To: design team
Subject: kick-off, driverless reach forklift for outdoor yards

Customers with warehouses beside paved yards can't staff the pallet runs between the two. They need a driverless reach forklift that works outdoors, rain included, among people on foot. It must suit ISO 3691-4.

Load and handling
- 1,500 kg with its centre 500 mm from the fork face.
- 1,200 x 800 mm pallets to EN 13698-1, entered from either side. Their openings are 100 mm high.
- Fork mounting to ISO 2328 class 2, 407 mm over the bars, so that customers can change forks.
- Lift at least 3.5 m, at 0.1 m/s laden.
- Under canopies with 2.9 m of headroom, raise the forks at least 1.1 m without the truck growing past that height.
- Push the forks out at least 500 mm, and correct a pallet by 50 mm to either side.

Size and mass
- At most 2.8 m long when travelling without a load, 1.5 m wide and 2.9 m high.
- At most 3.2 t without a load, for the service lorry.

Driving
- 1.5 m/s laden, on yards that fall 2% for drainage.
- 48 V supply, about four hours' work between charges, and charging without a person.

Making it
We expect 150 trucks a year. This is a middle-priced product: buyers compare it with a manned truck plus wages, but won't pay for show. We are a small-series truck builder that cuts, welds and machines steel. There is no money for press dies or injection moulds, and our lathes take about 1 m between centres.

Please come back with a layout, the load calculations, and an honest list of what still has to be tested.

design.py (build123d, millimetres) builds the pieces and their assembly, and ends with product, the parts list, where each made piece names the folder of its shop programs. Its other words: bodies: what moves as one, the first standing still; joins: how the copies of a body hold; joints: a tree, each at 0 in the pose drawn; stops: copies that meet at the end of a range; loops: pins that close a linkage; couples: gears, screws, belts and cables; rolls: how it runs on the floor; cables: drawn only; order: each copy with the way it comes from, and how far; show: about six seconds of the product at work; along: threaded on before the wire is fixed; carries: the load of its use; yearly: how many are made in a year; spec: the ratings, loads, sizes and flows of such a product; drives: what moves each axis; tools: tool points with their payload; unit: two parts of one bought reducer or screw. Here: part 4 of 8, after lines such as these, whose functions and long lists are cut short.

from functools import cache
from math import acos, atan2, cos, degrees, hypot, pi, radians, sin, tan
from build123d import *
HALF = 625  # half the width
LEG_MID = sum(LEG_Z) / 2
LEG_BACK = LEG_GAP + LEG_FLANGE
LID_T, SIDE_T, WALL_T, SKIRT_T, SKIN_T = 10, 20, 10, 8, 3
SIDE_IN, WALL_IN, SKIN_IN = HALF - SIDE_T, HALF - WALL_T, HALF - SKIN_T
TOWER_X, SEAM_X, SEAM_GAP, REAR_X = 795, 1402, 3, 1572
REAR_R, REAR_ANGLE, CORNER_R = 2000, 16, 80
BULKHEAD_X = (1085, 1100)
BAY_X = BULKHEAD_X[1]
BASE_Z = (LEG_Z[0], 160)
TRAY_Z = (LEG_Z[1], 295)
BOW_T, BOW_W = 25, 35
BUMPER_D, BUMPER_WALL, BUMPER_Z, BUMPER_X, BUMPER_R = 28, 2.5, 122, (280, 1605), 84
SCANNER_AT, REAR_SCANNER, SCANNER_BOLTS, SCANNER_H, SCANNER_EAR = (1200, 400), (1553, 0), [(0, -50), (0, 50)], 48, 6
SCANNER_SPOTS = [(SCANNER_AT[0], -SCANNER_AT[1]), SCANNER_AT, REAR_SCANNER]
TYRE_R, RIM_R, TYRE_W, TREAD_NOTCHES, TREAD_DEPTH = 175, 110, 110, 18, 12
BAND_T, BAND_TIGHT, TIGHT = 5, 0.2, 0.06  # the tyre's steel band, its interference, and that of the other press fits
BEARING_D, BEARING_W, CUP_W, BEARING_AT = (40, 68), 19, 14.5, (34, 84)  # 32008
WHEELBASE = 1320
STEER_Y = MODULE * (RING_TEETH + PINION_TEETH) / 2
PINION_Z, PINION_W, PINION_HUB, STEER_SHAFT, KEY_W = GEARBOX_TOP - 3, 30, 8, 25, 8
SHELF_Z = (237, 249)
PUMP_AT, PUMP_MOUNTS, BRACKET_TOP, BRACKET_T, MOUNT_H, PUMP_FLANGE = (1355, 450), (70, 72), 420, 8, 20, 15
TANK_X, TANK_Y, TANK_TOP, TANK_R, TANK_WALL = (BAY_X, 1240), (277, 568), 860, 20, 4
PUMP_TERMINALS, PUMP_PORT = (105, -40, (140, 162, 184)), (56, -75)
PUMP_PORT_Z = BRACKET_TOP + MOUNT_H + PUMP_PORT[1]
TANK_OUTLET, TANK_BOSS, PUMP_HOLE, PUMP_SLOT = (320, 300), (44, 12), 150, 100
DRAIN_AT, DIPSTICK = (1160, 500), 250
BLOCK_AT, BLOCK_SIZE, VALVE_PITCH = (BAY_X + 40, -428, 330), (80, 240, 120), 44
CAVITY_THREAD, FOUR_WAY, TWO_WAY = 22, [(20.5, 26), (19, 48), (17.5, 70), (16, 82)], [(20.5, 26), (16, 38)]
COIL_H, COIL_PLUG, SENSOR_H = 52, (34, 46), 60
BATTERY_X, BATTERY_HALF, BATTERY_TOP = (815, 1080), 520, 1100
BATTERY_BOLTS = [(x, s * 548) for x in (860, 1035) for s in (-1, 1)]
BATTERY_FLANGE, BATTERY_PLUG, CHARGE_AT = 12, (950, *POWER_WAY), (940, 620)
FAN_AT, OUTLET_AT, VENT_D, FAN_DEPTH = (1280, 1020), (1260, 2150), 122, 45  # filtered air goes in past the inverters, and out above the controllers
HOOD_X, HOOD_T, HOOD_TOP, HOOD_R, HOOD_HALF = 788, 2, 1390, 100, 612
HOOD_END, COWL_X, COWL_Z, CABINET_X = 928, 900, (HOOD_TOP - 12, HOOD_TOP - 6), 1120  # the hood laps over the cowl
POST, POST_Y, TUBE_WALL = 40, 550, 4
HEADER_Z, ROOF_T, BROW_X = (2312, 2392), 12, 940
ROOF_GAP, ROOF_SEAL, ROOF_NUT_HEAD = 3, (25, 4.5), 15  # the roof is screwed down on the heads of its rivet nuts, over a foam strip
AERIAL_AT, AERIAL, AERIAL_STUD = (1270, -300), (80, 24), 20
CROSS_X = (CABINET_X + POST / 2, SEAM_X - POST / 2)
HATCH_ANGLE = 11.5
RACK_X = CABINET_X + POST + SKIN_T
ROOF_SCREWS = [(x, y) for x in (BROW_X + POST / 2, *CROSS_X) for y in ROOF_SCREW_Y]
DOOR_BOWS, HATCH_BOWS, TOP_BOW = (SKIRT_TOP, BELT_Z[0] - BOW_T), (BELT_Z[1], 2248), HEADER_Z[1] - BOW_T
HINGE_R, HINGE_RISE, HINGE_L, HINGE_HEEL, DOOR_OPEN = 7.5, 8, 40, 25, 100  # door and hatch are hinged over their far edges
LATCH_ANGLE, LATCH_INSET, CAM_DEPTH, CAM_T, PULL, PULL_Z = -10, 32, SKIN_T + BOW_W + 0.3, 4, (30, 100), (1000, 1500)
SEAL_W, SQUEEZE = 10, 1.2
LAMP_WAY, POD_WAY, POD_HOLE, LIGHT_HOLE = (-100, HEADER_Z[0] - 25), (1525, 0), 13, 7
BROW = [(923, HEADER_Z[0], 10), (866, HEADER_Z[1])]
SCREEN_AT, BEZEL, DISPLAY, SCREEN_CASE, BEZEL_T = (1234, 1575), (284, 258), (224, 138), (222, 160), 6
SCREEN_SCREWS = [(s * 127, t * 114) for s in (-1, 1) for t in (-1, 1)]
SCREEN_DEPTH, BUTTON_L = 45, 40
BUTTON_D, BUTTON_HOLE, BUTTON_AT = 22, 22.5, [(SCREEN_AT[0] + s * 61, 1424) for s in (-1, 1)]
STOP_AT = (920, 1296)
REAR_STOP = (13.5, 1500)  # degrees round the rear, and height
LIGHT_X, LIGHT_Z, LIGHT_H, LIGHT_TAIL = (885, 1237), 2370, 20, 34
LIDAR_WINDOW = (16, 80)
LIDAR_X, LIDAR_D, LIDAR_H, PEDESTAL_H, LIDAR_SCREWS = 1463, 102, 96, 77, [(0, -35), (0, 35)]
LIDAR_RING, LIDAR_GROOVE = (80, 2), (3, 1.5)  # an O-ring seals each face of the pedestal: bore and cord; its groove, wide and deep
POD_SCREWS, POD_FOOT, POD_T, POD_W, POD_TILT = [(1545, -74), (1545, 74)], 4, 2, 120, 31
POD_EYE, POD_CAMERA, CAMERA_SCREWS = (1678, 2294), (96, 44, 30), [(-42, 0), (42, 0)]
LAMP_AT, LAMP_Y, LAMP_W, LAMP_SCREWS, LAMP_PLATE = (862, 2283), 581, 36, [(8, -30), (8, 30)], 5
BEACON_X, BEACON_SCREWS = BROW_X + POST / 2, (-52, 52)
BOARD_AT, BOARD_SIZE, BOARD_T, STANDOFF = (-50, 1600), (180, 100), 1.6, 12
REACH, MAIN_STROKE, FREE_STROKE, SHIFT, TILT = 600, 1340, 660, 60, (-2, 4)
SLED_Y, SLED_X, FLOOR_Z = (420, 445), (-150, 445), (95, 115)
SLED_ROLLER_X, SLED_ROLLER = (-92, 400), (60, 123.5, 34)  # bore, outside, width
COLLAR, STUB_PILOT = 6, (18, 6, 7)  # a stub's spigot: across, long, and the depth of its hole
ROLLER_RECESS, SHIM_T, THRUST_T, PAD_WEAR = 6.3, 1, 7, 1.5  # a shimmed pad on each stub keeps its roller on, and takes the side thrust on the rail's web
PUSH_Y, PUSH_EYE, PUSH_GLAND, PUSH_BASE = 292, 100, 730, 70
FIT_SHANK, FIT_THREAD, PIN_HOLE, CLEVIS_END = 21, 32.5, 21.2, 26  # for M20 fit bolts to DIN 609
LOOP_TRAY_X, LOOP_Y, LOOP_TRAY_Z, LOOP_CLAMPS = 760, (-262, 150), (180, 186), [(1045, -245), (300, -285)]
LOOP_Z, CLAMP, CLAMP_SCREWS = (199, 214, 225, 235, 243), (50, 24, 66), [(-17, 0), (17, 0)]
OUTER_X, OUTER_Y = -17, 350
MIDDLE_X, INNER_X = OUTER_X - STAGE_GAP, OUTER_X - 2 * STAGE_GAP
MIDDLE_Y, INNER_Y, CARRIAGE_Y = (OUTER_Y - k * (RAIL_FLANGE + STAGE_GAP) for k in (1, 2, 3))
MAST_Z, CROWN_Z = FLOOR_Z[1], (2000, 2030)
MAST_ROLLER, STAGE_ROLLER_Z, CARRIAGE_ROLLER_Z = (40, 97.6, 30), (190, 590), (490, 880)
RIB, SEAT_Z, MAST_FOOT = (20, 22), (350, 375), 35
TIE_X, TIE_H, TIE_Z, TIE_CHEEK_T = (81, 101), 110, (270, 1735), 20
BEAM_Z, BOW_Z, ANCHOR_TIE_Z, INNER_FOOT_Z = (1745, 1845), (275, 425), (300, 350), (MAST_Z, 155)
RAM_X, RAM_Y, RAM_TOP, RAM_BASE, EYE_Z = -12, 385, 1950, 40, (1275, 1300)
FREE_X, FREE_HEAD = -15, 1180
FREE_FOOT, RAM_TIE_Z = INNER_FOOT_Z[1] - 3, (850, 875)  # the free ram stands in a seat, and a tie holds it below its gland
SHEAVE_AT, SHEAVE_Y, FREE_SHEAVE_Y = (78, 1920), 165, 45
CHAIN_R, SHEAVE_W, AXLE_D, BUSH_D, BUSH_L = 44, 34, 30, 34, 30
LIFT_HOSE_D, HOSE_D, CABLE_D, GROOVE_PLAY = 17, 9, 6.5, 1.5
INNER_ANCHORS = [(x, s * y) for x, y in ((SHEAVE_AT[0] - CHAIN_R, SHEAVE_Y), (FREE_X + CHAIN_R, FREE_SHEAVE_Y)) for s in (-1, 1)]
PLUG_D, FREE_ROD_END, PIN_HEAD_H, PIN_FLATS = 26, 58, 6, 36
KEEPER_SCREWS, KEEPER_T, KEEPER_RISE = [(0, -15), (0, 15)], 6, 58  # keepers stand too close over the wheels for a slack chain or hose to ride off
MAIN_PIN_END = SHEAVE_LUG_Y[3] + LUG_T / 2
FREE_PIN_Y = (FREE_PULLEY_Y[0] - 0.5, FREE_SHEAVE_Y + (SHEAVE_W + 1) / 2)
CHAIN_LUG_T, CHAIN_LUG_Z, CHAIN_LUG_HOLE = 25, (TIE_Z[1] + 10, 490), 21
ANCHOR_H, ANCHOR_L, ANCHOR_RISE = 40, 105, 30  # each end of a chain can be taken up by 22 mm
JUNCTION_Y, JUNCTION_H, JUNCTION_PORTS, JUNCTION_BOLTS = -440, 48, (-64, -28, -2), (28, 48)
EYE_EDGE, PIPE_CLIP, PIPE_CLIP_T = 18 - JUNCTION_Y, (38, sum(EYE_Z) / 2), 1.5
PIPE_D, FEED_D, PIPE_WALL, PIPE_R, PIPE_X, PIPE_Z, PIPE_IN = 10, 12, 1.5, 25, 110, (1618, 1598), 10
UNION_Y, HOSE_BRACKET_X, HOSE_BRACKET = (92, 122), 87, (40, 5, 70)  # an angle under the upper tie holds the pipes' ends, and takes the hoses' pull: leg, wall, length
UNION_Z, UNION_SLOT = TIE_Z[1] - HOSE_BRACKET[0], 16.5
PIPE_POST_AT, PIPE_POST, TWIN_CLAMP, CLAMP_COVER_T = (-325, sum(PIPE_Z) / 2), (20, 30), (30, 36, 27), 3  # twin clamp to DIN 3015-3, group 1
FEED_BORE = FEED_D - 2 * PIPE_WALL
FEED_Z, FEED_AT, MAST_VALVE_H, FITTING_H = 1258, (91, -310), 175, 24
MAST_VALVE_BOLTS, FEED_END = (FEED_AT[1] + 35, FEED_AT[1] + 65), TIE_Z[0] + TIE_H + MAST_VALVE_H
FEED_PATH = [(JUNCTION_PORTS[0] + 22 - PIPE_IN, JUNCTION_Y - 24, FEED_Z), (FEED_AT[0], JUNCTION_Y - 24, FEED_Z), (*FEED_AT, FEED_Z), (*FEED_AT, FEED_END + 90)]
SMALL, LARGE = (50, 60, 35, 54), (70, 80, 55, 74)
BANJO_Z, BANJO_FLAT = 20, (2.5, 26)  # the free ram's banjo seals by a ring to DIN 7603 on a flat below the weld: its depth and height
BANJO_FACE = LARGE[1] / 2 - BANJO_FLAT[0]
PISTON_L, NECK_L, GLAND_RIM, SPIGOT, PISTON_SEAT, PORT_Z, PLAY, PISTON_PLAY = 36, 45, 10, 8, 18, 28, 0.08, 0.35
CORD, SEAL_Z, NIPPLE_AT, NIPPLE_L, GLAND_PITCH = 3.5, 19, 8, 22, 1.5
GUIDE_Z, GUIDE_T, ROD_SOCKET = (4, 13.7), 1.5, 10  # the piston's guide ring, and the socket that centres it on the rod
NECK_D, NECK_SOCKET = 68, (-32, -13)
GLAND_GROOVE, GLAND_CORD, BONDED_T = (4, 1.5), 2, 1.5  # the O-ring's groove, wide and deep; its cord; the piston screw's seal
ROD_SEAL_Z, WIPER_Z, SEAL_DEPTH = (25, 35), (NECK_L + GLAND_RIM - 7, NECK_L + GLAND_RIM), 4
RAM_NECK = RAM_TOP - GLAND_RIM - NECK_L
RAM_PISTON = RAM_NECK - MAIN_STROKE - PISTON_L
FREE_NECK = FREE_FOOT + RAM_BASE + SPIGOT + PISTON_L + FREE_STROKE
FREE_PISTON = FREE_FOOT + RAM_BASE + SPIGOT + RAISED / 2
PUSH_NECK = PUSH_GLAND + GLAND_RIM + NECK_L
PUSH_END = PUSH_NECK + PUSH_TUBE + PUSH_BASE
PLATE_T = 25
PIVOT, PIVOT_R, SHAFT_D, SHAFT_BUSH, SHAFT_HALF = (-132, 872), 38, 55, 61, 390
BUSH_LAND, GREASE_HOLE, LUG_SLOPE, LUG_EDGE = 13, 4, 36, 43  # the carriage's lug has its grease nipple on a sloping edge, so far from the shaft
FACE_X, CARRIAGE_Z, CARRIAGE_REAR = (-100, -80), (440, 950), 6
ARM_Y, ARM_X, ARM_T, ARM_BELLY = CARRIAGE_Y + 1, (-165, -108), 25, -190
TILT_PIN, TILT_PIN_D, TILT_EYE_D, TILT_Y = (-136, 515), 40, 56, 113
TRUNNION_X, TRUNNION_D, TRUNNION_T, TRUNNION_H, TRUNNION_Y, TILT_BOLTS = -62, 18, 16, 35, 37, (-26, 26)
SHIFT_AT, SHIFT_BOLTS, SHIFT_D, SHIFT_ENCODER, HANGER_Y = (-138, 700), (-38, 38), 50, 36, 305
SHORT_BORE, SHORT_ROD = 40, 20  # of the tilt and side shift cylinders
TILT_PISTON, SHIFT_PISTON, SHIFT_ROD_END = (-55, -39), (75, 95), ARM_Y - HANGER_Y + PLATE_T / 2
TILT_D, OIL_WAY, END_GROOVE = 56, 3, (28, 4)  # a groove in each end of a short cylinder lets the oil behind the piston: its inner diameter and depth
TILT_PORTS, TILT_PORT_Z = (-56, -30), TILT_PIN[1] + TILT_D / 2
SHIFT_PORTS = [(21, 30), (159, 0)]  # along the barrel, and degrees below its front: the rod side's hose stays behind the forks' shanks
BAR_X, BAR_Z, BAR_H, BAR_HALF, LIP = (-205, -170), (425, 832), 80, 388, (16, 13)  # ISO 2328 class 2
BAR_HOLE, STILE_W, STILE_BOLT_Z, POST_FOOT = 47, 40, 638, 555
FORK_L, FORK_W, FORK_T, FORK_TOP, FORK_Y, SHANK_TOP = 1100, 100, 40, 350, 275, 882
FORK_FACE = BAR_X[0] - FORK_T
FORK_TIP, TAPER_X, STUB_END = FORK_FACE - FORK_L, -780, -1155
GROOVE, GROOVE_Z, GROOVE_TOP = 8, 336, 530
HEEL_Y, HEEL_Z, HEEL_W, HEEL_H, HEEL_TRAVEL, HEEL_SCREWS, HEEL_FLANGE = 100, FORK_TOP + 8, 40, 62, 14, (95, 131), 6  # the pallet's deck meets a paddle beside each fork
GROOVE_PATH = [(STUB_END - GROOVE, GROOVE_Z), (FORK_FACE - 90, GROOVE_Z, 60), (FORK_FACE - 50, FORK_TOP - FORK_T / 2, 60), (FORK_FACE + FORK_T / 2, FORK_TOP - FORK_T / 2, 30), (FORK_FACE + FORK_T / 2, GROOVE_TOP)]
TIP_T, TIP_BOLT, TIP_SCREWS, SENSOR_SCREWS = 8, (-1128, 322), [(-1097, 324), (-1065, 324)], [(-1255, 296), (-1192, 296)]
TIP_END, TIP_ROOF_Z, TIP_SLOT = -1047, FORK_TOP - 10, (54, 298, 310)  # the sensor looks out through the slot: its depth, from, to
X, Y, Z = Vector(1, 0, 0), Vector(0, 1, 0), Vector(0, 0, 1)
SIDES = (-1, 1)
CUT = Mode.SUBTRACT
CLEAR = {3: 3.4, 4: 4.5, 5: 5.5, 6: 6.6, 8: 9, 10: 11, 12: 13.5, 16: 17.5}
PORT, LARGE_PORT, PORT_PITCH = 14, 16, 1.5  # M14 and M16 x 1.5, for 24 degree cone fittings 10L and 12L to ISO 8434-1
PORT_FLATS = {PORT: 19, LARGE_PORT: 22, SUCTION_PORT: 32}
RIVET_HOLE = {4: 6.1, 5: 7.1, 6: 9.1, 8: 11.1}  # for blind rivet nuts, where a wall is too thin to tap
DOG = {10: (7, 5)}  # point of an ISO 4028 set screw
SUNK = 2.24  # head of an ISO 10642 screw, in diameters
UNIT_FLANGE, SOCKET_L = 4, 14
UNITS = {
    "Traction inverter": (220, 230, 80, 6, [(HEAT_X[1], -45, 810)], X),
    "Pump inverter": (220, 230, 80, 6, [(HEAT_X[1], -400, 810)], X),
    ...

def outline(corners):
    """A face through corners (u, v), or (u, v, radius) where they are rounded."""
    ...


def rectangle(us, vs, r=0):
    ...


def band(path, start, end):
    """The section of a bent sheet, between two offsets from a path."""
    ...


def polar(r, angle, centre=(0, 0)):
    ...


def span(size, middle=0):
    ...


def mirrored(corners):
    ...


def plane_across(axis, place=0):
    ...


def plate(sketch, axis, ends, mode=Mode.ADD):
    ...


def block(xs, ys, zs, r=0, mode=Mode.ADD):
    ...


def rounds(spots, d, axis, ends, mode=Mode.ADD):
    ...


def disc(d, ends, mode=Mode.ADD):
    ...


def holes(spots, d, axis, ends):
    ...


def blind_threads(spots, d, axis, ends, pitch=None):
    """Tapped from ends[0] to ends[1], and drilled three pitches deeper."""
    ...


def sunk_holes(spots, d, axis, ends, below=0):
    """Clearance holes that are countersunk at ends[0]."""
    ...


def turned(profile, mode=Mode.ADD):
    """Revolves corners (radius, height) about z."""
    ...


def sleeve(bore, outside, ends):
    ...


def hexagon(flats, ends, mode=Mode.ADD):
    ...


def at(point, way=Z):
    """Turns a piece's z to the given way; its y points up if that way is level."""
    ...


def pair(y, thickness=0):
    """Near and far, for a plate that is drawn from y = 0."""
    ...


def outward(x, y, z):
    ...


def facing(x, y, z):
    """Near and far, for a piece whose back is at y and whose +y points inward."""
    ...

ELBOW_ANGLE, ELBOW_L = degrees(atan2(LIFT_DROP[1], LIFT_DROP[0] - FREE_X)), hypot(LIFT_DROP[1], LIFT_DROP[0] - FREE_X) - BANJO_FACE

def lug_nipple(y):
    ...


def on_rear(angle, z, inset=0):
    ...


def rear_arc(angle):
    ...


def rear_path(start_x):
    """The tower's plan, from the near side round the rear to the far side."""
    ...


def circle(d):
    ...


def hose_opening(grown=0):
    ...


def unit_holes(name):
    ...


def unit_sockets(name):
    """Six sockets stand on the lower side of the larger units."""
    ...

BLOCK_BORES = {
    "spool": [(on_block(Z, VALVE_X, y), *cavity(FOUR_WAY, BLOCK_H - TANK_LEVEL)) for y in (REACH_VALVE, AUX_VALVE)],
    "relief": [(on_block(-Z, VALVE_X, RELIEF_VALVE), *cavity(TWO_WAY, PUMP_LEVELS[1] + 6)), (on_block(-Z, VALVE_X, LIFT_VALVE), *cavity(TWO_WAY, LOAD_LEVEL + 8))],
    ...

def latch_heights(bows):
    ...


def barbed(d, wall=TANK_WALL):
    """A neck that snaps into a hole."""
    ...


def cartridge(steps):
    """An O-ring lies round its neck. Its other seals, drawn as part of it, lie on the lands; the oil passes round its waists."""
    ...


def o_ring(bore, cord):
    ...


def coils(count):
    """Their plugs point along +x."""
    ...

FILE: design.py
def make_solenoid_valve():
    with BuildPart() as p:
        cartridge(FOUR_WAY)
        coils(2)
    return p.part


def make_poppet_valve():
    with BuildPart() as p:
        cartridge(TWO_WAY)
        coils(1)
    return p.part


def make_descent_valve():
    with BuildPart() as p:
        add(make_poppet_valve())
        disc(22, (20 + COIL_H, 32 + COIL_H))  # the knob that lowers the forks without power
    return p.part


def make_check_valve():
    with BuildPart() as p:
        cartridge(TWO_WAY)
    return p.part


def make_relief_valve():
    with BuildPart() as p:
        cartridge(TWO_WAY)
        disc(22, (10, 36))
        hexagon(17, (36, 50))
    return p.part


def port_stud(port=PORT):
    disc(port, (-12, 0))
    hexagon(PORT_FLATS[port], (0, 8))


def make_port_plug():
    with BuildPart() as p:
        port_stud()
    return p.part


def make_pressure_sensor():
    with BuildPart() as p:
        port_stud()
        disc(20, (8, SENSOR_H - 12))
        disc(12, (SENSOR_H - 12, SENSOR_H))
    return p.part


def fitting(port, pipe_d):
    with BuildPart() as p:
        port_stud(port)
        disc(port, (8, 11))
        hexagon(PORT_FLATS[port] - 2, (11, FITTING_H))
        disc(pipe_d - 2 * PIPE_WALL, (-12, FITTING_H), CUT)
        disc(pipe_d, (FITTING_H - PIPE_IN, FITTING_H), CUT)
    return p.part


def make_hose_fitting():
    return fitting(PORT, PIPE_D)


def make_large_fitting():
    return fitting(LARGE_PORT, FEED_D)


def make_bulkhead_union():
    """Its hexagon bears on z = 0; the pipe enters from below, and the hose is screwed on above."""
    with BuildPart() as p:
        disc(LARGE_PORT, (-11, FITTING_H))
        hexagon(PORT_FLATS[LARGE_PORT], (-8, 0))
        hexagon(PORT_FLATS[PORT], (-FITTING_H, -11))
        disc(PIPE_D - 2 * PIPE_WALL, span(2 * FITTING_H), CUT)
        disc(PIPE_D, (-FITTING_H, PIPE_IN - FITTING_H), CUT)
    return p.part


def make_union_nut():
    with BuildPart() as p:
        hexagon(PORT_FLATS[LARGE_PORT], (0, 6))
        disc(LARGE_PORT, (0, 6), CUT)
    return p.part


def make_clamp_half():
    """The halves stand apart, so that the screw squeezes the pipes."""
    with BuildPart() as p:
        width, length, height = TWIN_CLAMP
        block(span(width), span(length), (0.3, height / 2), 2)
        holes([(z - PIPE_POST_AT[1], 0) for z in PIPE_Z], PIPE_D, X, span(width))
        disc(CLEAR[6], (0, height), CUT)
    return p.part


def make_clamp_cover():
    with BuildPart() as p:
        block(*map(span, TWIN_CLAMP[:2]), (0, CLAMP_COVER_T), 2)
        disc(CLEAR[6], (0, CLAMP_COVER_T), CUT)
    return p.part

def make_burst_elbow():
    with BuildPart() as p:
        port_stud(LARGE_PORT)
        block(span(20), (-10, FITTING_H), (8, ELBOW_L + 10), 2)
        disc(FEED_BORE, (-12, ELBOW_L + 5), CUT)
        holes([(0, ELBOW_L)], FEED_BORE - 0.2, Y, (0, FITTING_H))
    return p.part


def make_breather():
    with BuildPart() as p:
        disc(5, (-5, 0))
        hexagon(8, (0, 5))
        disc(2.5, (-5, 5), CUT)
    return p.part


def make_gland_ring():
    with BuildPart() as p:
        add(Solid.make_torus(SMALL[3] / 2 - GLAND_GROOVE[1] + GLAND_CORD / 2, GLAND_CORD / 2))
    return p.part


def make_weld_nipple():
    with BuildPart() as p:
        sleeve(7, 16, (0, NIPPLE_L))
    return p.part


def make_swivel_elbow():
    with BuildPart() as p:
        z = FEED_Z - EYE_Z[1]
        disc(LARGE_PORT, (0, 12))
        hexagon(PORT_FLATS[LARGE_PORT], (-FITTING_H, 0))
        block((-12, 22), (-36, 11), (z - 14, -FITTING_H), 3)
        hexagon(14, (z - 28, z - 14))
        disc(FEED_BORE + 0.4, (z - 5, 12), CUT)
        holes([(0, z)], FEED_BORE + 0.2, Y, (-29, 0))
        holes([(-24, z)], FEED_BORE, X, (0, 22))
        holes([(-24, z)], FEED_D, X, (22 - PIPE_IN, 22))
    return p.part


def make_pipe_clip():
    with BuildPart() as p:
        xs, pipe = span(14, PIPE_CLIP[0]), [FEED_PATH[0][1:]]
        rounds(pipe, FEED_D + 2 * PIPE_CLIP_T, X, xs)
        block(xs, (-EYE_EDGE - PIPE_CLIP_T, -EYE_EDGE), (FEED_Z, PIPE_CLIP[1] + 8))
        holes(pipe, FEED_D, X, xs)
        holes([PIPE_CLIP], CLEAR[6], Y, (-EYE_EDGE - PIPE_CLIP_T, -EYE_EDGE))
    return p.part


def make_lowering_valve():
    with BuildPart() as p:
        bolts = [(0, y - FEED_AT[1]) for y in MAST_VALVE_BOLTS]
        block((-10, 26), (-18, bolts[1][1] + 12), (0, 12), 3)
        block((-10, 26), (-18, 20), (12, MAST_VALVE_H), 3)
        holes(bolts, CLEAR[8], Z, (0, 12))
        plate(band([(20, MAST_VALVE_H - 20), (36, MAST_VALVE_H - 20, 14), (58, MAST_VALVE_H - 34)], -7, 7), Y, span(14))
    return p.part


def piston_seal(size):
    with BuildPart() as p:
        add(Solid.make_torus(size[0] / 2 - 0.35 * CORD, CORD / 2))
    return p.part


def make_small_piston_seal():
    return piston_seal(SMALL)


def make_large_piston_seal():
    return piston_seal(LARGE)


def guide_ring(size):
    with BuildPart() as p:
        outside = size[0] - PLAY
        sleeve(outside - 2 * GUIDE_T, outside, (GUIDE_Z[0] + 0.1, GUIDE_Z[1] - 0.1))
        block((0, outside), span(2), GUIDE_Z, mode=CUT)
    return p.part


def make_small_guide_ring():
    return guide_ring(SMALL)


def make_large_guide_ring():
    return guide_ring(LARGE)


def rod_seal(size):
    with BuildPart() as p:
        r = size[2] / 2
        turned([(r - 0.8, ROD_SEAL_Z[0]), (r + SEAL_DEPTH, ROD_SEAL_Z[0]), (r + SEAL_DEPTH, ROD_SEAL_Z[1]), (r, ROD_SEAL_Z[1])])
    return p.part


def make_small_rod_seal():
    return rod_seal(SMALL)


def make_large_rod_seal():
    return rod_seal(LARGE)


def wiper(size):
    with BuildPart() as p:
        r, seat = size[2] / 2, size[2] / 2 + SEAL_DEPTH + 0.1
        turned([(r + 0.5, WIPER_Z[0]), (seat, WIPER_Z[0]), (seat, WIPER_Z[1]), (r - 0.7, WIPER_Z[1])])
    return p.part


def make_small_wiper():
    return wiper(SMALL)


def make_large_wiper():
    return wiper(LARGE)


def roller(size):
    with BuildPart() as p:
        bore, r, width = size[0] / 2, size[1] / 2, size[2]
        turned([(bore, 0), (r, 0, 2), (r, width, 4), (bore + 10, width), (bore + 10, width - ROLLER_RECESS), (bore, width - ROLLER_RECESS)])
    return p.part


def make_sled_roller():
    return roller(SLED_ROLLER)


def make_mast_roller():
    return roller(MAST_ROLLER)


def shim(size):
    with BuildPart() as p:
        sleeve(size[0] - 10, size[0] + 10, (0, SHIM_T))
    return p.part


def make_sled_shim():
    return shim(SLED_ROLLER)


def make_mast_shim():
    return shim(MAST_ROLLER)


def make_sheave_bush():
    with BuildPart() as p:
        sleeve(AXLE_D + 0.03, BUSH_D + TIGHT, span(BUSH_L))
    return p.part


def make_chain_anchor():
    with BuildPart() as p:
        disc(16, (-ANCHOR_L, 0))
        plate(outline([(-8, 0), (8, 0), (8, ANCHOR_H, 7), (-8, ANCHOR_H, 7)]), Y, span(26))
    return p.part


def make_cheek_plug():
    with BuildPart() as p:
        r = PLUG_D / 2
        turned([(r - 1.5, 0), (r - 1.5, -TIE_CHEEK_T - 4), (r - 0.5, -TIE_CHEEK_T - 4), *barbed(PLUG_D, TIE_CHEEK_T), (r + 2, 0), (r + 1, 2), (0, 3), (0, 0)])
    return p.part


def make_rail_plug():
    with BuildPart() as p:
        r = BUMPER_D / 2 - BUMPER_WALL + 0.4
        turned([(0, -12), (r - 1, -12), (r, -8), (r, 0), (BUMPER_D / 2, 0), (BUMPER_D / 2 - 1, 2), (0, 3)])
    return p.part


def tilt_travel(angle):
    """How far the tilt rods go into their barrels."""
    u, v = TILT_PIN[0] - PIVOT[0], TILT_PIN[1] - PIVOT[1]
    x, z = polar(hypot(u, v), degrees(atan2(v, u)) - angle, PIVOT)
    return TRUNNION_X - TILT_PIN[0] - hypot(TRUNNION_X - x, TILT_PIN[1] - z)


def end_grooves(axis, chamber):
    """One beyond each end of the piston's travel. Returns their middles."""
    inside, depth = END_GROOVE
    for s, end in zip(SIDES, chamber):
        plate(circle(SHORT_BORE) - circle(inside), axis, (end, end + s * depth), CUT)
    return [end + s * depth / 2 for s, end in zip(SIDES, chamber)]


def make_tilt_barrel():
    """Its gland end lies in the carriage's face, so a gallery in the wall leads from each port to its end of the chamber."""
    with BuildPart() as p:
        chamber, gallery = (TILT_PISTON[0] + tilt_travel(TILT[1]) - 0.02, TILT_PISTON[1] + tilt_travel(TILT[0]) + 0.02), (SHORT_BORE + TILT_D) / 4
        rounds([(0, 0)], TILT_D, X, (FACE_X[0] + 7, -14))
        rounds([(TRUNNION_X, 0)], TRUNNION_D + 8, Y, span(2 * TRUNNION_Y - TRUNNION_T - 0.4))
        rounds([(TRUNNION_X, 0)], TRUNNION_D, Y, span(2 * TRUNNION_Y + TRUNNION_T))
        holes([(0, 0)], SHORT_BORE, X, chamber)
        holes([(0, 0)], SHORT_ROD + 0.06, X, (FACE_X[0], TILT_PISTON[0]))
        for s, port, groove in zip(SIDES, TILT_PORTS, end_grooves(X, chamber)):
            holes([(port, 0)], OIL_WAY, Z, (gallery, TILT_D / 2))
            holes([(0, gallery)], OIL_WAY + 0.2, X, (port - s * 2, groove + s * 2))
            holes([(groove, 0)], OIL_WAY, Z, (SHORT_BORE / 2 - 1, gallery))
    return p.part


def make_tilt_rod():
    with BuildPart() as p:
        rounds([(0, 0)], SHORT_BORE - 0.06, X, TILT_PISTON)
        rounds([(0, 0)], SHORT_ROD, X, (TILT_PIN[0], TILT_PISTON[0]))
        rounds([(TILT_PIN[0], 0)], TILT_EYE_D, Y, span(20.4))
        holes([(TILT_PIN[0], 0)], TILT_PIN_D + 0.05, Y, span(21))
    return p.part


def make_shift_barrel():
    with BuildPart() as p:
        chamber = SHIFT_PISTON[0] - SHIFT, SHIFT_PISTON[1] + SHIFT
        disc(SHIFT_D, (0, chamber[1] + 12))
        block(span(SHIFT_D), span(2 * SHIFT_BOLTS[1] + 20), (0, 14), 8)
        holes([(0, v) for v in SHIFT_BOLTS], 8, Z, (0, 14))
        disc(SHORT_BORE, chamber, CUT)
        disc(SHORT_ROD + 0.06, (0, SHIFT_PISTON[0]), CUT)
        for (port, angle), groove in zip(SHIFT_PORTS, end_grooves(Z, chamber)):
            start = Vector(SHORT_BORE / 2 - 2, 0, groove)
            way = Vector(SHIFT_D / 2, 0, port) - start
            extrude(Rot(0, 0, -angle) * at(start, way.normalized()) * circle(OIL_WAY), amount=way.length + OIL_WAY, mode=CUT)
    return p.part


def make_shift_rod():
    with BuildPart() as p:
        disc(SHORT_BORE - 0.06, SHIFT_PISTON)
        disc(SHORT_ROD, (SHIFT_ROD_END, SHIFT_PISTON[0]))
        blind_threads([(0, 0)], 10, Z, (SHIFT_ROD_END, SHIFT_ROD_END + 20))
    return p.part


def fork(blade):
    """A forged fork arm to ISO 2330, with hooks to ISO 2328 class 2."""
    back, lip, hook, heel = BAR_X[0], BAR_X[0] + LIP[0] + 1.5, BAR_X[1] - 2, FORK_TOP - FORK_T
    low, high = BAR_Z[0] - 1.5, BAR_Z[1]
    plate(outline([*blade, (-224, heel, 20), (hook, 405, 10), (hook, low + LIP[1] - 1), (lip, low + LIP[1] - 1), (lip, low), (back, low), (back, high), (lip, high), (lip, high - LIP[1] + 2),
                   (hook, high - LIP[1] + 2), (hook, SHANK_TOP, 25), (FORK_FACE, SHANK_TOP, 6), (FORK_FACE, FORK_TOP, 22)]), Y, span(FORK_W))
    sunk_holes([(0, high - BAR_HOLE)], 12, X, (FORK_FACE, back))


def make_plain_fork():
    with BuildPart() as p:
        fork([(FORK_TIP + 90, FORK_TOP, 300), (FORK_TIP, FORK_TOP - 4, 3), (FORK_TIP, FORK_TOP - 13, 3), (TAPER_X, FORK_TOP - FORK_T, 500)])
    return p.part


def make_sensor_fork():
    with BuildPart() as p:
        fork([(TIP_END + 3, FORK_TOP), (TIP_END + 3, TIP_ROOF_Z, 3), (STUB_END, TIP_ROOF_Z), (STUB_END, FORK_TOP - FORK_T)])
        ys = (FORK_W / 2 - GROOVE, FORK_W / 2)
        plate(band(GROOVE_PATH, -GROOVE / 2, GROOVE / 2), Y, ys, CUT)  # for the tip's cable
        holes([GROOVE_PATH[-1]], GROOVE, Y, ys)
        for s in SIDES:
            ends = (s * FORK_W / 2, s * (FORK_W / 2 - 18))
            blind_threads([TIP_BOLT], 10, Y, ends)
            holes(TIP_SCREWS, 6, Y, ends)
        holes(TIP_SCREWS, 5, Y, span(FORK_W))
    return p.part


def make_heel_switch():
    """Its case lies behind the forks' face, so that the shanks take the load. z points forward."""
    with BuildPart() as p:
        depth = FORK_T - 6
        block(span(HEEL_W), (0, HEEL_SCREWS[1] + 12), (0, HEEL_FLANGE), 3)
        block(span(HEEL_W), (0, HEEL_SCREWS[0] - 14), (HEEL_FLANGE, depth), 3)
        block(span(22.2), span(22.2, HEEL_H / 2), (6, 12 + HEEL_TRAVEL), mode=CUT)
        block(span(16.1), span(16.1, HEEL_H / 2), (6, depth), mode=CUT)
        holes([(0, v) for v in HEEL_SCREWS], CLEAR[6], Z, (0, HEEL_FLANGE))
    return p.part


def make_heel_paddle():
    with BuildPart() as p:
        face = FORK_T + HEEL_TRAVEL
        block(span(HEEL_W), (0, HEEL_H), (face - 5, face), 5)
        block(span(16), span(16, HEEL_H / 2), (12 + HEEL_TRAVEL, face - 5))
        block(span(22), span(22, HEEL_H / 2), (6 + HEEL_TRAVEL, 12 + HEEL_TRAVEL))
    return p.part


def make_shift_encoder():
    with BuildPart() as p:
        block(span(SHIFT_D), span(2 * SHIFT_BOLTS[1] + 20), (0, SHIFT_ENCODER), 8)
        blind_threads([(0, v) for v in SHIFT_BOLTS], 8, Z, (0, 14))
    return p.part


def make_grease_nipple():
    with BuildPart() as p:
        turned([(0, -5.5), (3, -5.5), (3, 3), (2.2, 3), (2.2, 6), (3.25, 7.5), (2, 10), (0, 10)])
        hexagon(7, (0, 3))
    return p.part


def make_tip_sensor():
    with BuildPart() as p:
        plate(outline([(FORK_TIP + 26, 288, 4), (STUB_END - 22, 288), (STUB_END - 22, TIP_ROOF_Z - 1), (FORK_TIP + 26, TIP_ROOF_Z - 1, 4)]), Y, span(FORK_W))
        for s in SIDES:
            blind_threads(SENSOR_SCREWS, 5, Y, (s * FORK_W / 2, s * (FORK_W / 2 - 12)))
    return p.part


def make_battery():
    with BuildPart() as p:
        flange = (TRAY_Z[1], TRAY_Z[1] + BATTERY_FLANGE)
        block(BATTERY_X, span(2 * BATTERY_HALF), (TRAY_Z[1], BATTERY_TOP), 12)
        block(BATTERY_X, span(2 * BATTERY_HALF + 100), flange, 12)
        block(span(90, BATTERY_PLUG[0]), span(110, BATTERY_PLUG[1]), (BATTERY_TOP, BATTERY_PLUG[2] + 20), 6)
        holes(BATTERY_BOLTS, CLEAR[12], Z, flange)
        holes([(BATTERY_X[0] + 19, y) for _, y in BATTERY_BOLTS[:2]], 20, Z, flange)  # the reach carriage draws it out by these
        for s in SIDES:
            middle, ys = sum(BATTERY_X) / 2, span(10, s * (BATTERY_HALF - 15))
            plate(outline([(middle - 45, BATTERY_TOP), (middle + 45, BATTERY_TOP), (middle + 28, BATTERY_TOP + 58, 24), (middle - 28, BATTERY_TOP + 58, 24)]), Y, ys)
            holes([(middle, BATTERY_TOP + 28)], 30, Y, ys)  # lifting eye
    return p.part


def make_scanner():
    with BuildPart() as p:
        block(span(70), span(2 * SCANNER_BOLTS[1][1] + 20), (-SCANNER_EAR, 0), 10)
        block(span(70), span(70), (-18, -SCANNER_EAR), 10)
        turned([(0, -18), (34, -18), (29, -SCANNER_H + 4), (34, -SCANNER_H + 4), (34, -SCANNER_H), (0, -SCANNER_H)])
        holes(SCANNER_BOLTS, CLEAR[6], Z, (-SCANNER_EAR, 0))
    return p.part


def flanged_unit(name):
    """A case on its flange, with sockets on its lower side."""
    width, height, depth, screw, _, _ = UNITS[name]
    with BuildPart() as p:
        block(span(width), span(height), (0, UNIT_FLANGE), 3)
        block(span(width - 6 * screw), span(height), (UNIT_FLANGE, depth), 3)
        chamfer(p.faces().sort_by(Axis.Z)[-1].edges(), 2)
        holes(unit_holes(name), CLEAR[screw], Z, (0, UNIT_FLANGE))
        if unit_sockets(name):
            rounds(unit_sockets(name), min(width // 10 - 1, 20), Y, (-height / 2 - SOCKET_L, -height / 2))
    return p.part


def make_screen():
    with BuildPart() as p:
        block(span(BEZEL[0]), span(BEZEL[1]), (0, BEZEL_T), 16)
        block(span(SCREEN_CASE[0]), span(SCREEN_CASE[1]), (-SCREEN_DEPTH, 0), 4)
        block(span(DISPLAY[0]), span(DISPLAY[1]), (BEZEL_T - 3, BEZEL_T), mode=CUT)
        holes(SCREEN_SCREWS, CLEAR[5], Z, (0, BEZEL_T))
    return p.part


def make_screen_glass():
    with BuildPart() as p:
        block(span(DISPLAY[0]), span(DISPLAY[1]), (BEZEL_T - 3, BEZEL_T - 1))
    return p.part


def make_push_button():
    with BuildPart() as p:
        turned([(0, -BUTTON_L), (9, -BUTTON_L), (9, -16), (BUTTON_D / 2, -16), (BUTTON_D / 2, 0), (14, 0), (14, 5), (12, 8), (10, 8), (10, 10), (0, 10)])
    return p.part


def make_stop_button():
    with BuildPart() as p:
        turned([(0, -BUTTON_L), (9, -BUTTON_L), (9, -16), (BUTTON_D / 2, -16), (BUTTON_D / 2, 0), (18, 0), (18, 12), (39, 12), (39, 24, 8), (0, 28)])
    return p.part


def make_button_nut():
    with BuildPart() as p:
        hexagon(27, (0, 5))
        disc(BUTTON_D, (0, 5), CUT)
    return p.part


def make_status_light():
    """Its rear end runs out in a thin tail."""
    with BuildPart() as p:
        half = [(LIGHT_X[0], LIGHT_H / 2, 4), (LIGHT_X[1], LIGHT_H / 2, 4), (LIGHT_X[1] + 8, 3, 4), (LIGHT_X[1] + LIGHT_TAIL, 2)]
        plate(outline(half + mirrored(half)[::-1]), Z, (0, 3))
    return p.part


def make_lamp():
    with BuildPart() as p:
        plate(outline([(-15, -70, 5), (14, -70, 12), (22, 0, 300), (14, 70, 12), (-15, 70, 5)]), Y, (0, LAMP_W))
        for ends in ((0, 11), (LAMP_W, LAMP_W - 11)):
            blind_threads(LAMP_SCREWS, 5, Y, ends)
    return p.part


def make_lamp_lens():
    with BuildPart() as p:
        plate(outline([(-22, -63, 4), (-15, -63), (-15, 63), (-22, 63, 4)]), Y, (0, LAMP_W))
        holes([(-23, 18 * k - 45) for k in range(6)], 8, Y, (0, LAMP_W))  # flutes between its cells
    return p.part


def make_beacon():
    with BuildPart() as p:
        block(span(40), span(2 * BEACON_SCREWS[1] + 20), (0, UNIT_FLANGE), 8)
        disc(78, (0, 32))
        holes([(0, y) for y in BEACON_SCREWS], CLEAR[6], Z, (0, UNIT_FLANGE))
    return p.part


def make_beacon_lens():
    with BuildPart() as p:
        turned([(0, 32), (38, 32), (37, 100, 6), (0, 100)])
    return p.part


def make_lidar():
    with BuildPart() as p:
        r = LIDAR_D / 2
        turned([(0, 0), (r, 0), (r, LIDAR_WINDOW[0]), (r - 5, LIDAR_WINDOW[0]), (r - 5, LIDAR_WINDOW[1]), (r, LIDAR_WINDOW[1]), (r, LIDAR_H - 3, 6), (0, LIDAR_H)])
        blind_threads(LIDAR_SCREWS, 6, Z, (0, 13))
    return p.part


def make_lidar_window():
    with BuildPart() as p:
        sleeve(LIDAR_D - 10, LIDAR_D - 2, LIDAR_WINDOW)
    return p.part


def make_lidar_ring():
    return o_ring(*LIDAR_RING)


def make_aerial():
    with BuildPart() as p:
        r, high = AERIAL[0] / 2, AERIAL[1]
        turned([(0, -AERIAL_STUD), (BUTTON_D / 2, -AERIAL_STUD), (BUTTON_D / 2, 0), (r, 0), (r - 4, high, 12), (0, high)])
    return p.part


def make_pod_camera():
    with BuildPart() as p:
        block(span(POD_CAMERA[0]), span(POD_CAMERA[1]), (-POD_CAMERA[2], -POD_T), 4)
        rounds([(-24, 0), (0, 0), (24, 0)], 16, Z, (-POD_T, 1))
        blind_threads(CAMERA_SCREWS, 4, Z, (-POD_T, -12))
    return p.part


def grommet(hole, bore, grip):
    with BuildPart() as p:
        r, lip = hole / 2, 0.56 * hole
        turned([(bore / 2, -grip - 3), (lip, -grip - 3), (lip, -grip), (r, -grip), (r, 0), (r + 2, 0), (r + 2, 3), (bore / 2, 3)])
    return p.part


def make_grommet():
    return grommet(25, 18, HOOD_T)


def make_pod_grommet():
    return grommet(POD_HOLE, 8, ROOF_T + POD_FOOT)


def make_header_grommet():
    return grommet(LIGHT_HOLE, 5, TUBE_WALL)


def make_hose_grommet():
    with BuildPart() as p:
        ends = (BULKHEAD_X[0] - 3, BAY_X + 3)
        plate(hose_opening(5), X, ends)
        plate(hose_opening(5), X, BULKHEAD_X, CUT)
        plate(hose_opening(), X, BULKHEAD_X)
        plate(hose_opening(-3), X, ends, CUT)
    return p.part


def make_hose_clamp():
    with BuildPart() as p:
        block(span(CLAMP[0]), span(CLAMP[1]), (0, CLAMP[2]), 4)
        for z, d in zip(LOOP_Z, (LIFT_HOSE_D, HOSE_D, HOSE_D, CABLE_D, 5)):
            holes([(0, z - LOOP_TRAY_Z[1])], d, Y, span(CLAMP[1]))
        holes(CLAMP_SCREWS, CLEAR[6], Z, (0, CLAMP[2]))
    return p.part


def louvred(name):
    add(flanged_unit(name))
    plate([rectangle(span(100), span(8, 14 * k), 2) for k in range(-3, 4)], Z, (0, UNITS[name][2]), CUT)


def make_filter_fan():
    with BuildPart() as p:
        louvred("Filter fan")
        sleeve(VENT_D - 8, VENT_D - 2, (-FAN_DEPTH, 0))
        disc(44, (-FAN_DEPTH, -12))
        plate([Rot(0, 0, 45 + 90 * k) * rectangle((0, VENT_D / 2 - 3), span(6)) for k in range(4)], Z, (-FAN_DEPTH, 4 - FAN_DEPTH))
        for d in range(60, VENT_D - 8, 14):
            sleeve(d - 4, d, (-FAN_DEPTH, 2 - FAN_DEPTH))  # finger guard
    return p.part


def make_outlet_filter():
    with BuildPart() as p:
        louvred("Outlet filter")
    return p.part


def make_isolator():
    with BuildPart() as p:
        depth = UNITS["Isolator"][2]
        add(flanged_unit("Isolator"))
        disc(36, (depth, depth + 6))
        block(span(12), span(56), (depth + 6, depth + 24), 5)
    return p.part


def make_hinge_pin():
    """The fixed half of a weld-on hinge."""
    with BuildPart() as p:
        rounds([(0, HINGE_RISE)], 2 * HINGE_R, Y, (-HINGE_L, 0))
        rounds([(0, HINGE_RISE)], 8, Y, (0, HINGE_L - 10))
        block((0, HINGE_HEEL), (-HINGE_L, -2), (0, 5))
    return p.part


def make_hinge_socket():
    """Its heel meets the wall when the cover stands open."""
    with BuildPart() as p:
        heel = outline([(0, -7), (HINGE_HEEL - 4, -HINGE_RISE), (HINGE_HEEL, -HINGE_RISE), (HINGE_HEEL, -2, 3), (0, 6)])
        rounds([(0, HINGE_RISE)], 2 * HINGE_R, Y, (0, HINGE_L))
        block((-7, 0), (2, HINGE_L), (0, 3))
        plate(Pos(0, HINGE_RISE) * Rot(0, 0, DOOR_OPEN) * heel, Y, (2, HINGE_L))
        holes([(0, HINGE_RISE)], 8.06, Y, (0, HINGE_L - 8))
    return p.part


def make_latch_body():
    with BuildPart() as p:
        turned([(6.03, -30), (BUTTON_D / 2, -30), (BUTTON_D / 2, 0), (14, 0), (13, 3), (8.03, 3), (8.03, -8), (6.03, -8)])
    return p.part


def make_latch_spindle():
    """A square key turns it."""
    with BuildPart() as p:
        turned([(0, -CAM_DEPTH), (7, -CAM_DEPTH), (7, -30.05), (6, -30.05), (6, -8), (8, -8), (8, 2), (0, 2)])
        block(span(8), span(8), (-CAM_DEPTH - CAM_T, -CAM_DEPTH))
        block(span(7), span(7), (-4, 2), mode=CUT)
        blind_threads([(0, 0)], 5, Z, (-CAM_DEPTH - CAM_T, 10 - CAM_DEPTH - CAM_T))
    return p.part


def make_latch_cam():
    """Its ramps ride up behind the bow, and draw the cover into its seal."""
    with BuildPart() as p:
        zs, tip, ramp = (-CAM_DEPTH - CAM_T, -CAM_DEPTH), LATCH_INSET + 13, -CAM_DEPTH - 2 * SQUEEZE
        block(span(20), (-10, tip), zs, 8)
        plate([outline([(s * 2, zs[1]), (s * 10, ramp), (s * 10, zs[1])]) for s in SIDES], Y, (12, tip), CUT)
        plate(outline([(tip - 8, zs[1]), (tip, ramp), (tip, zs[1])]), X, span(20), CUT)
        block(span(8.05), span(8.05), zs, mode=CUT)
    return p.part


def make_door_pull():
    with BuildPart() as p:
        width, height = PULL
        block(span(width + 10), span(height + 10), (0, 2), 8)
        block(span(width), span(height), (-22, 0), 4)
        block(span(width + 1), span(height - 20), (-SKIN_T - 2, -SKIN_T - 0.1))
        block(span(width - 4), span(height - 4), (-20, 2), 2, CUT)
    return p.part


def cover_seal(path, bows, opening):
    """A frame between two bows, drawn as far into the cover as that squeezes it."""
    with BuildPart() as p:
        low, high = bows[0] + BOW_T, bows[1]
        plate(band(path, SKIN_T - SQUEEZE, SKIN_T + SEAL_W), Z, (low, high))
        plate(opening, Z, (low + SEAL_W, high - SEAL_W), CUT)
    return p.part


def make_door_seal():
    return cover_seal(rear_path(SEAM_X), DOOR_BOWS, rectangle((SEAM_X + SEAL_W, REAR_X), span(2 * HALF)))


def make_hatch_seal():
    return cover_seal(rear_arc(HATCH_ANGLE + 0.3), HATCH_BOWS, rectangle((SEAM_X, REAR_X), span(2 * polar(REAR_R, HATCH_ANGLE)[1] - 2 * SEAL_W - 6)))


def make_roof_seal():
    """It runs round the roof's edge and across the cabinet's front; it is drawn as far into the roof as that squeezes it."""
    with BuildPart() as p:
        wide, zs = ROOF_SEAL[0], (HEADER_Z[1], HEADER_Z[1] + ROOF_SEAL[1])
        plate(band(rear_path(BROW[1][0] + 10), 0, wide), Z, zs)
        block(span(wide, CROSS_X[0]), span(2 * SKIN_IN), zs)
        holes(ROOF_SCREWS, ROOF_NUT_HEAD + 1, Z, zs)
    return p.part


def make_hood_seal():
    with BuildPart() as p:
        block((COWL_X + 4, HOOD_END - 4), span(2 * HOOD_HALF), (COWL_Z[1], HOOD_TOP - HOOD_T + SQUEEZE))
    return p.part


HEADS = {
    "ISO4762": {4: (7, 4), 5: (8.5, 5), 6: (10, 6), 8: (13, 8), 10: (16, 10), 12: (18, 12), 16: (24, 16)},
    "ISO7380": {4: (7.6, 2.2), 5: (9.5, 2.75), 6: (10.5, 3.3), 8: (14, 4.4), 10: (17.5, 5.5)},
    "ISO7045": {3: (5.6, 2.4)},
}
FLATS, NUT_H = {8: 13, 12: 18, 16: 24, 20: 30}, {8: 6.8, 16: 14.8, 20: 18}
WIDE_WASHER = {8: (9, 28, 3), 12: (13.5, 44, 4)}


@cache
def fastener(name):
    """A screw or rivet nut has its shank below z = 0; a nut, washer or standoff stands on it."""
    standard, size = name.split()[0], name.split()[-1]
    d, length = (*map(int, size[1:].split("x")), 0)[:2]
    with BuildPart() as p:
        if standard == "ISO7040":
            hexagon(FLATS[d], (0, NUT_H[d]))
            disc(FLATS[d] - 2, (NUT_H[d], NUT_H[d] + 0.3 * d))
            disc(d, (0, 2 * d), CUT)
        elif standard == "ISO7089":
            sleeve(21, 37, (0, 3))
        elif standard == "DIN440":
            sleeve(*WIDE_WASHER[d][:2], (0, WIDE_WASHER[d][2]))
        elif standard == "ISO4035":
            hexagon(FLATS[d], (0, d / 2))
            disc(d, (0, d / 2), CUT)
        elif standard == "bonded":
            sleeve(16.7, 24, (0, BONDED_T))
        elif standard == "blind":  # without the bulge that setting raises behind the wall
            sleeve(d, RIVET_HOLE[d], (-length, 0))
            if "spacer head" in name:
                sleeve(d, ROOF_NUT_HEAD, (0, ROOF_GAP))
        elif standard == "ISO4028":
            across, long = DOG[d]
            turned([(0, -length), (across / 2, -length), (across / 2, long - length), (d / 2, long - length), (d / 2, 0), (0, 0)])
            hexagon(0.5 * d, (-0.35 * d, 0), CUT)
        elif standard == "STANDOFF":
            sleeve(d, 4.2, (0, length))
        elif standard == "ISO4017":
            disc(d, (-length, 0))
            hexagon(FLATS[d], (0, 0.625 * d))
        elif standard == "DIN609":
            turned([(0, -length), (d / 2, -length), (d / 2, FIT_THREAD - length), (FIT_SHANK / 2, FIT_THREAD + 1 - length), (FIT_SHANK / 2, 0), (0, 0)])
            hexagon(FLATS[d], (0, 0.625 * d))
        elif standard in HEADS:
            across, high = HEADS[standard][d]
            crown = [(across / 2, high)] if standard == "ISO4762" else [(across / 2, 0.15 * high), (0.42 * across, 0.55 * high), (0.22 * across, high)]
            turned([(0, -length), (d / 2, -length), (d / 2, 0), (across / 2, 0), *crown, (0, high)])
            hexagon((0.8 if standard == "ISO4762" else 0.6) * d, (0.45 * high, high), CUT)
        else:
            crown = [(d / 2, 0)] if standard == "ISO4026" else [(d / 2, (1 - SUNK) * d / 2), (SUNK * d / 2, 0)]
            turned([(0, -length), (d / 2, -length), *crown, (0, 0)])
            hexagon((0.5 if standard == "ISO4026" else 0.64) * d, (-0.35 * d, 0), CUT)
    return p.part


# Where the fasteners sit


def on_face(spots, axis, place, way):
    return [at(plane_across(axis, place).from_local_coords(spot), way) for spot in spots]


def both_sides(spots, y, way=1):
    return [at((x, s * y, z), Y * (s * way)) for x, z in spots for s in SIDES]


def each_side(spots):
    return [(x, s * y) for x, y in spots for s in SIDES]


def within(places, spots, z):
    return [place * Pos(*spot, z) for place in places for spot in spots]


def lift_ram(z):
    return [Pos(RAM_X, s * RAM_Y, z) for s in SIDES]


def free_ram(z):
    return Pos(FREE_X, 0, z)


def push(x):
    return Location(Plane((x, PUSH_Y, LEG_MID), x_dir=Z, z_dir=-X))


def on_drive(z, y=0):
    return Pos(WHEELBASE, y, z)


def on_axle(h):
    return outward(0, LEG_BACK + h, TYRE_R)


def on_near_skin(spot):
    return at((spot[0], -HALF, spot[1]), -Y)


OVER = Rot(180, 0, 0)
DRIVE_WHEEL = at((WHEELBASE, -TYRE_W / 2, TYRE_R), Y)
SCANNERS = [Pos(*spot, BASE_Z[0]) for spot in SCANNER_SPOTS]
AXLE_BEARINGS = on_axle(BEARING_AT[0]) + [place * OVER for place in on_axle(BEARING_AT[1] + BEARING_W)]
LAMPS = [Pos(LAMP_AT[0], 0, LAMP_AT[1]) * place for place in pair(LAMP_Y + LAMP_PLATE, LAMP_W)]
SMALL_PISTONS = [*lift_ram(RAM_PISTON), push(PUSH_NECK + PISTON_L)]
SMALL_NECKS = [*lift_ram(RAM_NECK), push(PUSH_NECK)]

STAGE_RAILS = facing(MIDDLE_X, MIDDLE_Y, MAST_Z) + facing(INNER_X, INNER_Y, MAST_Z)
STUBS = [place for x, y, zs in ((OUTER_X, MIDDLE_Y, STAGE_ROLLER_Z), (MIDDLE_X, INNER_Y, STAGE_ROLLER_Z), (INNER_X, CARRIAGE_Y, CARRIAGE_ROLLER_Z)) for z in zs for place in outward(x, y, z)]
SLED_STUBS = [place for x in SLED_ROLLER_X for place in outward(x, SLED_Y[1], LEG_MID)]
SLED_SHIMS, MAST_SHIMS = (within(stubs, [(0, 0)], COLLAR + size[2] - ROLLER_RECESS) for stubs, size in ((SLED_STUBS, SLED_ROLLER), (STUBS, MAST_ROLLER)))
HEEL_SWITCHES = [at((BAR_X[0], s * HEEL_Y, HEEL_Z), -X) for s in SIDES]
TILT_PIN_ENDS = outward(TILT_PIN[0], ARM_Y + ARM_T, TILT_PIN[1])
SHAFT_BUSHES = [Pos(PIVOT[0], s * (y - PLATE_T), PIVOT[1]) * Rot(0, -slope, 0) * at((0, 0, 0), Y * s) for y, slope in ((CARRIAGE_Y, LUG_SLOPE), (HANGER_Y + PLATE_T / 2, 0)) for s in SIDES]
NIPPLES = [lug_nipple(s * (CARRIAGE_Y - PLATE_T / 2)) for s in SIDES] + [Pos(PIVOT[0], s * HANGER_Y, PIVOT[1] + PIVOT_R) for s in SIDES]
SHEAVES = [at((x, s * y, z), Y) for x, y, z in ((SHEAVE_AT[0], SHEAVE_Y, SHEAVE_AT[1]), (FREE_X, FREE_SHEAVE_Y, FREE_HEAD)) for s in SIDES]
CHAIN_LUGS = [Pos(x, s * y, z) for x, y, z in ((TIE_X[1], SHEAVE_Y, CHAIN_LUG_Z[0]), (FACE_X[1], FREE_SHEAVE_Y, CHAIN_LUG_Z[1])) for s in SIDES]
ANCHOR_SEATS = [lug * Pos(CHAIN_LUG_HOLE, 0, CHAIN_LUG_T) for lug in CHAIN_LUGS] + [Pos(*spot, ANCHOR_TIE_Z[1]) for spot in INNER_ANCHORS]
ANCHORS = within(ANCHOR_SEATS, [(0, 0)], ANCHOR_RISE)
PIN_ENDS = [*outward(SHEAVE_AT[0], MAIN_PIN_END, SHEAVE_AT[1]), at((FREE_X, FREE_PIN_Y[0], FREE_HEAD), -Y)]
KEEPER_ENDS = outward(SHEAVE_AT[0], MAIN_PIN_END, SHEAVE_AT[1] + KEEPER_RISE)
BUTTONS = [*map(on_near_skin, [*BUTTON_AT, STOP_AT]), at((STOP_AT[0], HALF, STOP_AT[1]), Y), on_rear(*REAR_STOP)]
HINGES = [
    *[at((SEAM_X + SEAM_GAP, HALF, z), Y) for z in (DOOR_BOWS[0] + 130, DOOR_BOWS[1] - 110)],
    *[on_rear(HATCH_ANGLE - degrees(SEAM_GAP / REAR_R), z) for z in (HATCH_BOWS[0] + 130, HATCH_BOWS[1] - 110)],
]
LATCHES = [on_rear(LATCH_ANGLE, z) * Rot(0, 0, turn) for bows in (DOOR_BOWS, HATCH_BOWS) for z, turn in zip(latch_heights(bows), (180, 0))]
BOARD = at((RACK_X - SKIN_T + STANDOFF, *BOARD_AT), X)
BLOCK = Pos(BLOCK_AT)
TANK_OPENINGS = [at((TANK_X[1], *TANK_OUTLET), X), at((*DRAIN_AT, SHELF_Z[1]), -Z)]
PUMP_OUT, PUMP_IN = (at((PUMP_AT[0] + s * PUMP_PORT[0], PUMP_AT[1], PUMP_PORT_Z), X * s) for s in SIDES)
SUCTION = PUMP_IN * Rot(0, 0, degrees(atan2(TANK_OUTLET[0] - PUMP_AT[1], PUMP_PORT_Z - TANK_OUTLET[1])))
HOSE_CLAMPS = [Pos(*spot, LOOP_TRAY_Z[1]) for spot in LOOP_CLAMPS]
ON_BLOCK = {name: [BLOCK * place for place, _, _ in bores] for name, bores in BLOCK_BORES.items()}
DESCENT = ON_BLOCK["descent"][0] * Rot(0, 0, 90)
CARTRIDGES = {
    "Solenoid valve": ON_BLOCK["spool"][0], "Carriage valve": ON_BLOCK["spool"][1], "Lift valve": ON_BLOCK["lift"][0], "Load check valve": ON_BLOCK["check"][0],
    "Descent valve": DESCENT, "Relief valve": ON_BLOCK["relief"][0], "Lift relief valve": ON_BLOCK["relief"][1],
}
FREE_BASE = free_ram(FREE_FOOT) * Rot(0, 0, ELBOW_ANGLE)
RAM_PORTS = [base * at((SMALL[1] / 2, 0, PORT_Z), X) for base in lift_ram(SEAT_Z[1])]
FREE_PORT = FREE_BASE * at((BANJO_FACE, 0, BANJO_Z), X)
VENTS = [place * at((d / 2, 0, -NIPPLE_AT), X) for place, d in zip((*lift_ram(RAM_NECK), free_ram(FREE_NECK)), (NECK_D, NECK_D, LARGE[1]))]
PISTON_SEATS = [place * Pos(0, 0, PISTON_SEAT) * OVER for place in (*SMALL_PISTONS, free_ram(FREE_PISTON))]
PINION_END = on_drive(PINION_Z, STEER_Y) * OVER
JUNCTION = Pos(0, JUNCTION_Y, EYE_Z[1])
UNIONS, PIPE_CLAMP = [Pos(PIPE_X, y, UNION_Z) for y in UNION_Y], at((PIPE_X, *PIPE_POST_AT), X)
FITTINGS = [
    *ON_BLOCK["work"], push(PUSH_END) * at((SMALL[1] / 2, 0, PUSH_BASE - RAM_BASE + PORT_Z), X),
    *within([JUNCTION], [(x, 0) for x in JUNCTION_PORTS[1:]], JUNCTION_H), *within([JUNCTION * OVER], [(x, 0) for x in JUNCTION_PORTS[1:]], 0),
]
LARGE_FITTINGS = [*ON_BLOCK["main"], JUNCTION * Pos(JUNCTION_PORTS[0], 0, JUNCTION_H)]
SHIFT_CYLINDER = at((SHIFT_AT[0], -ARM_Y, SHIFT_AT[1]), Y)
TIP_FACES = [(-FORK_Y + s * (FORK_W / 2 + TIP_T), Y * s) for s in SIDES]
SUNK_M16 = "countersunk socket screw, grade 10.9, M16x50"
FIT_BOLT = {length: f"DIN609 fit bolt, grade 10.9, M20x{length}" for length in (100, 130)}
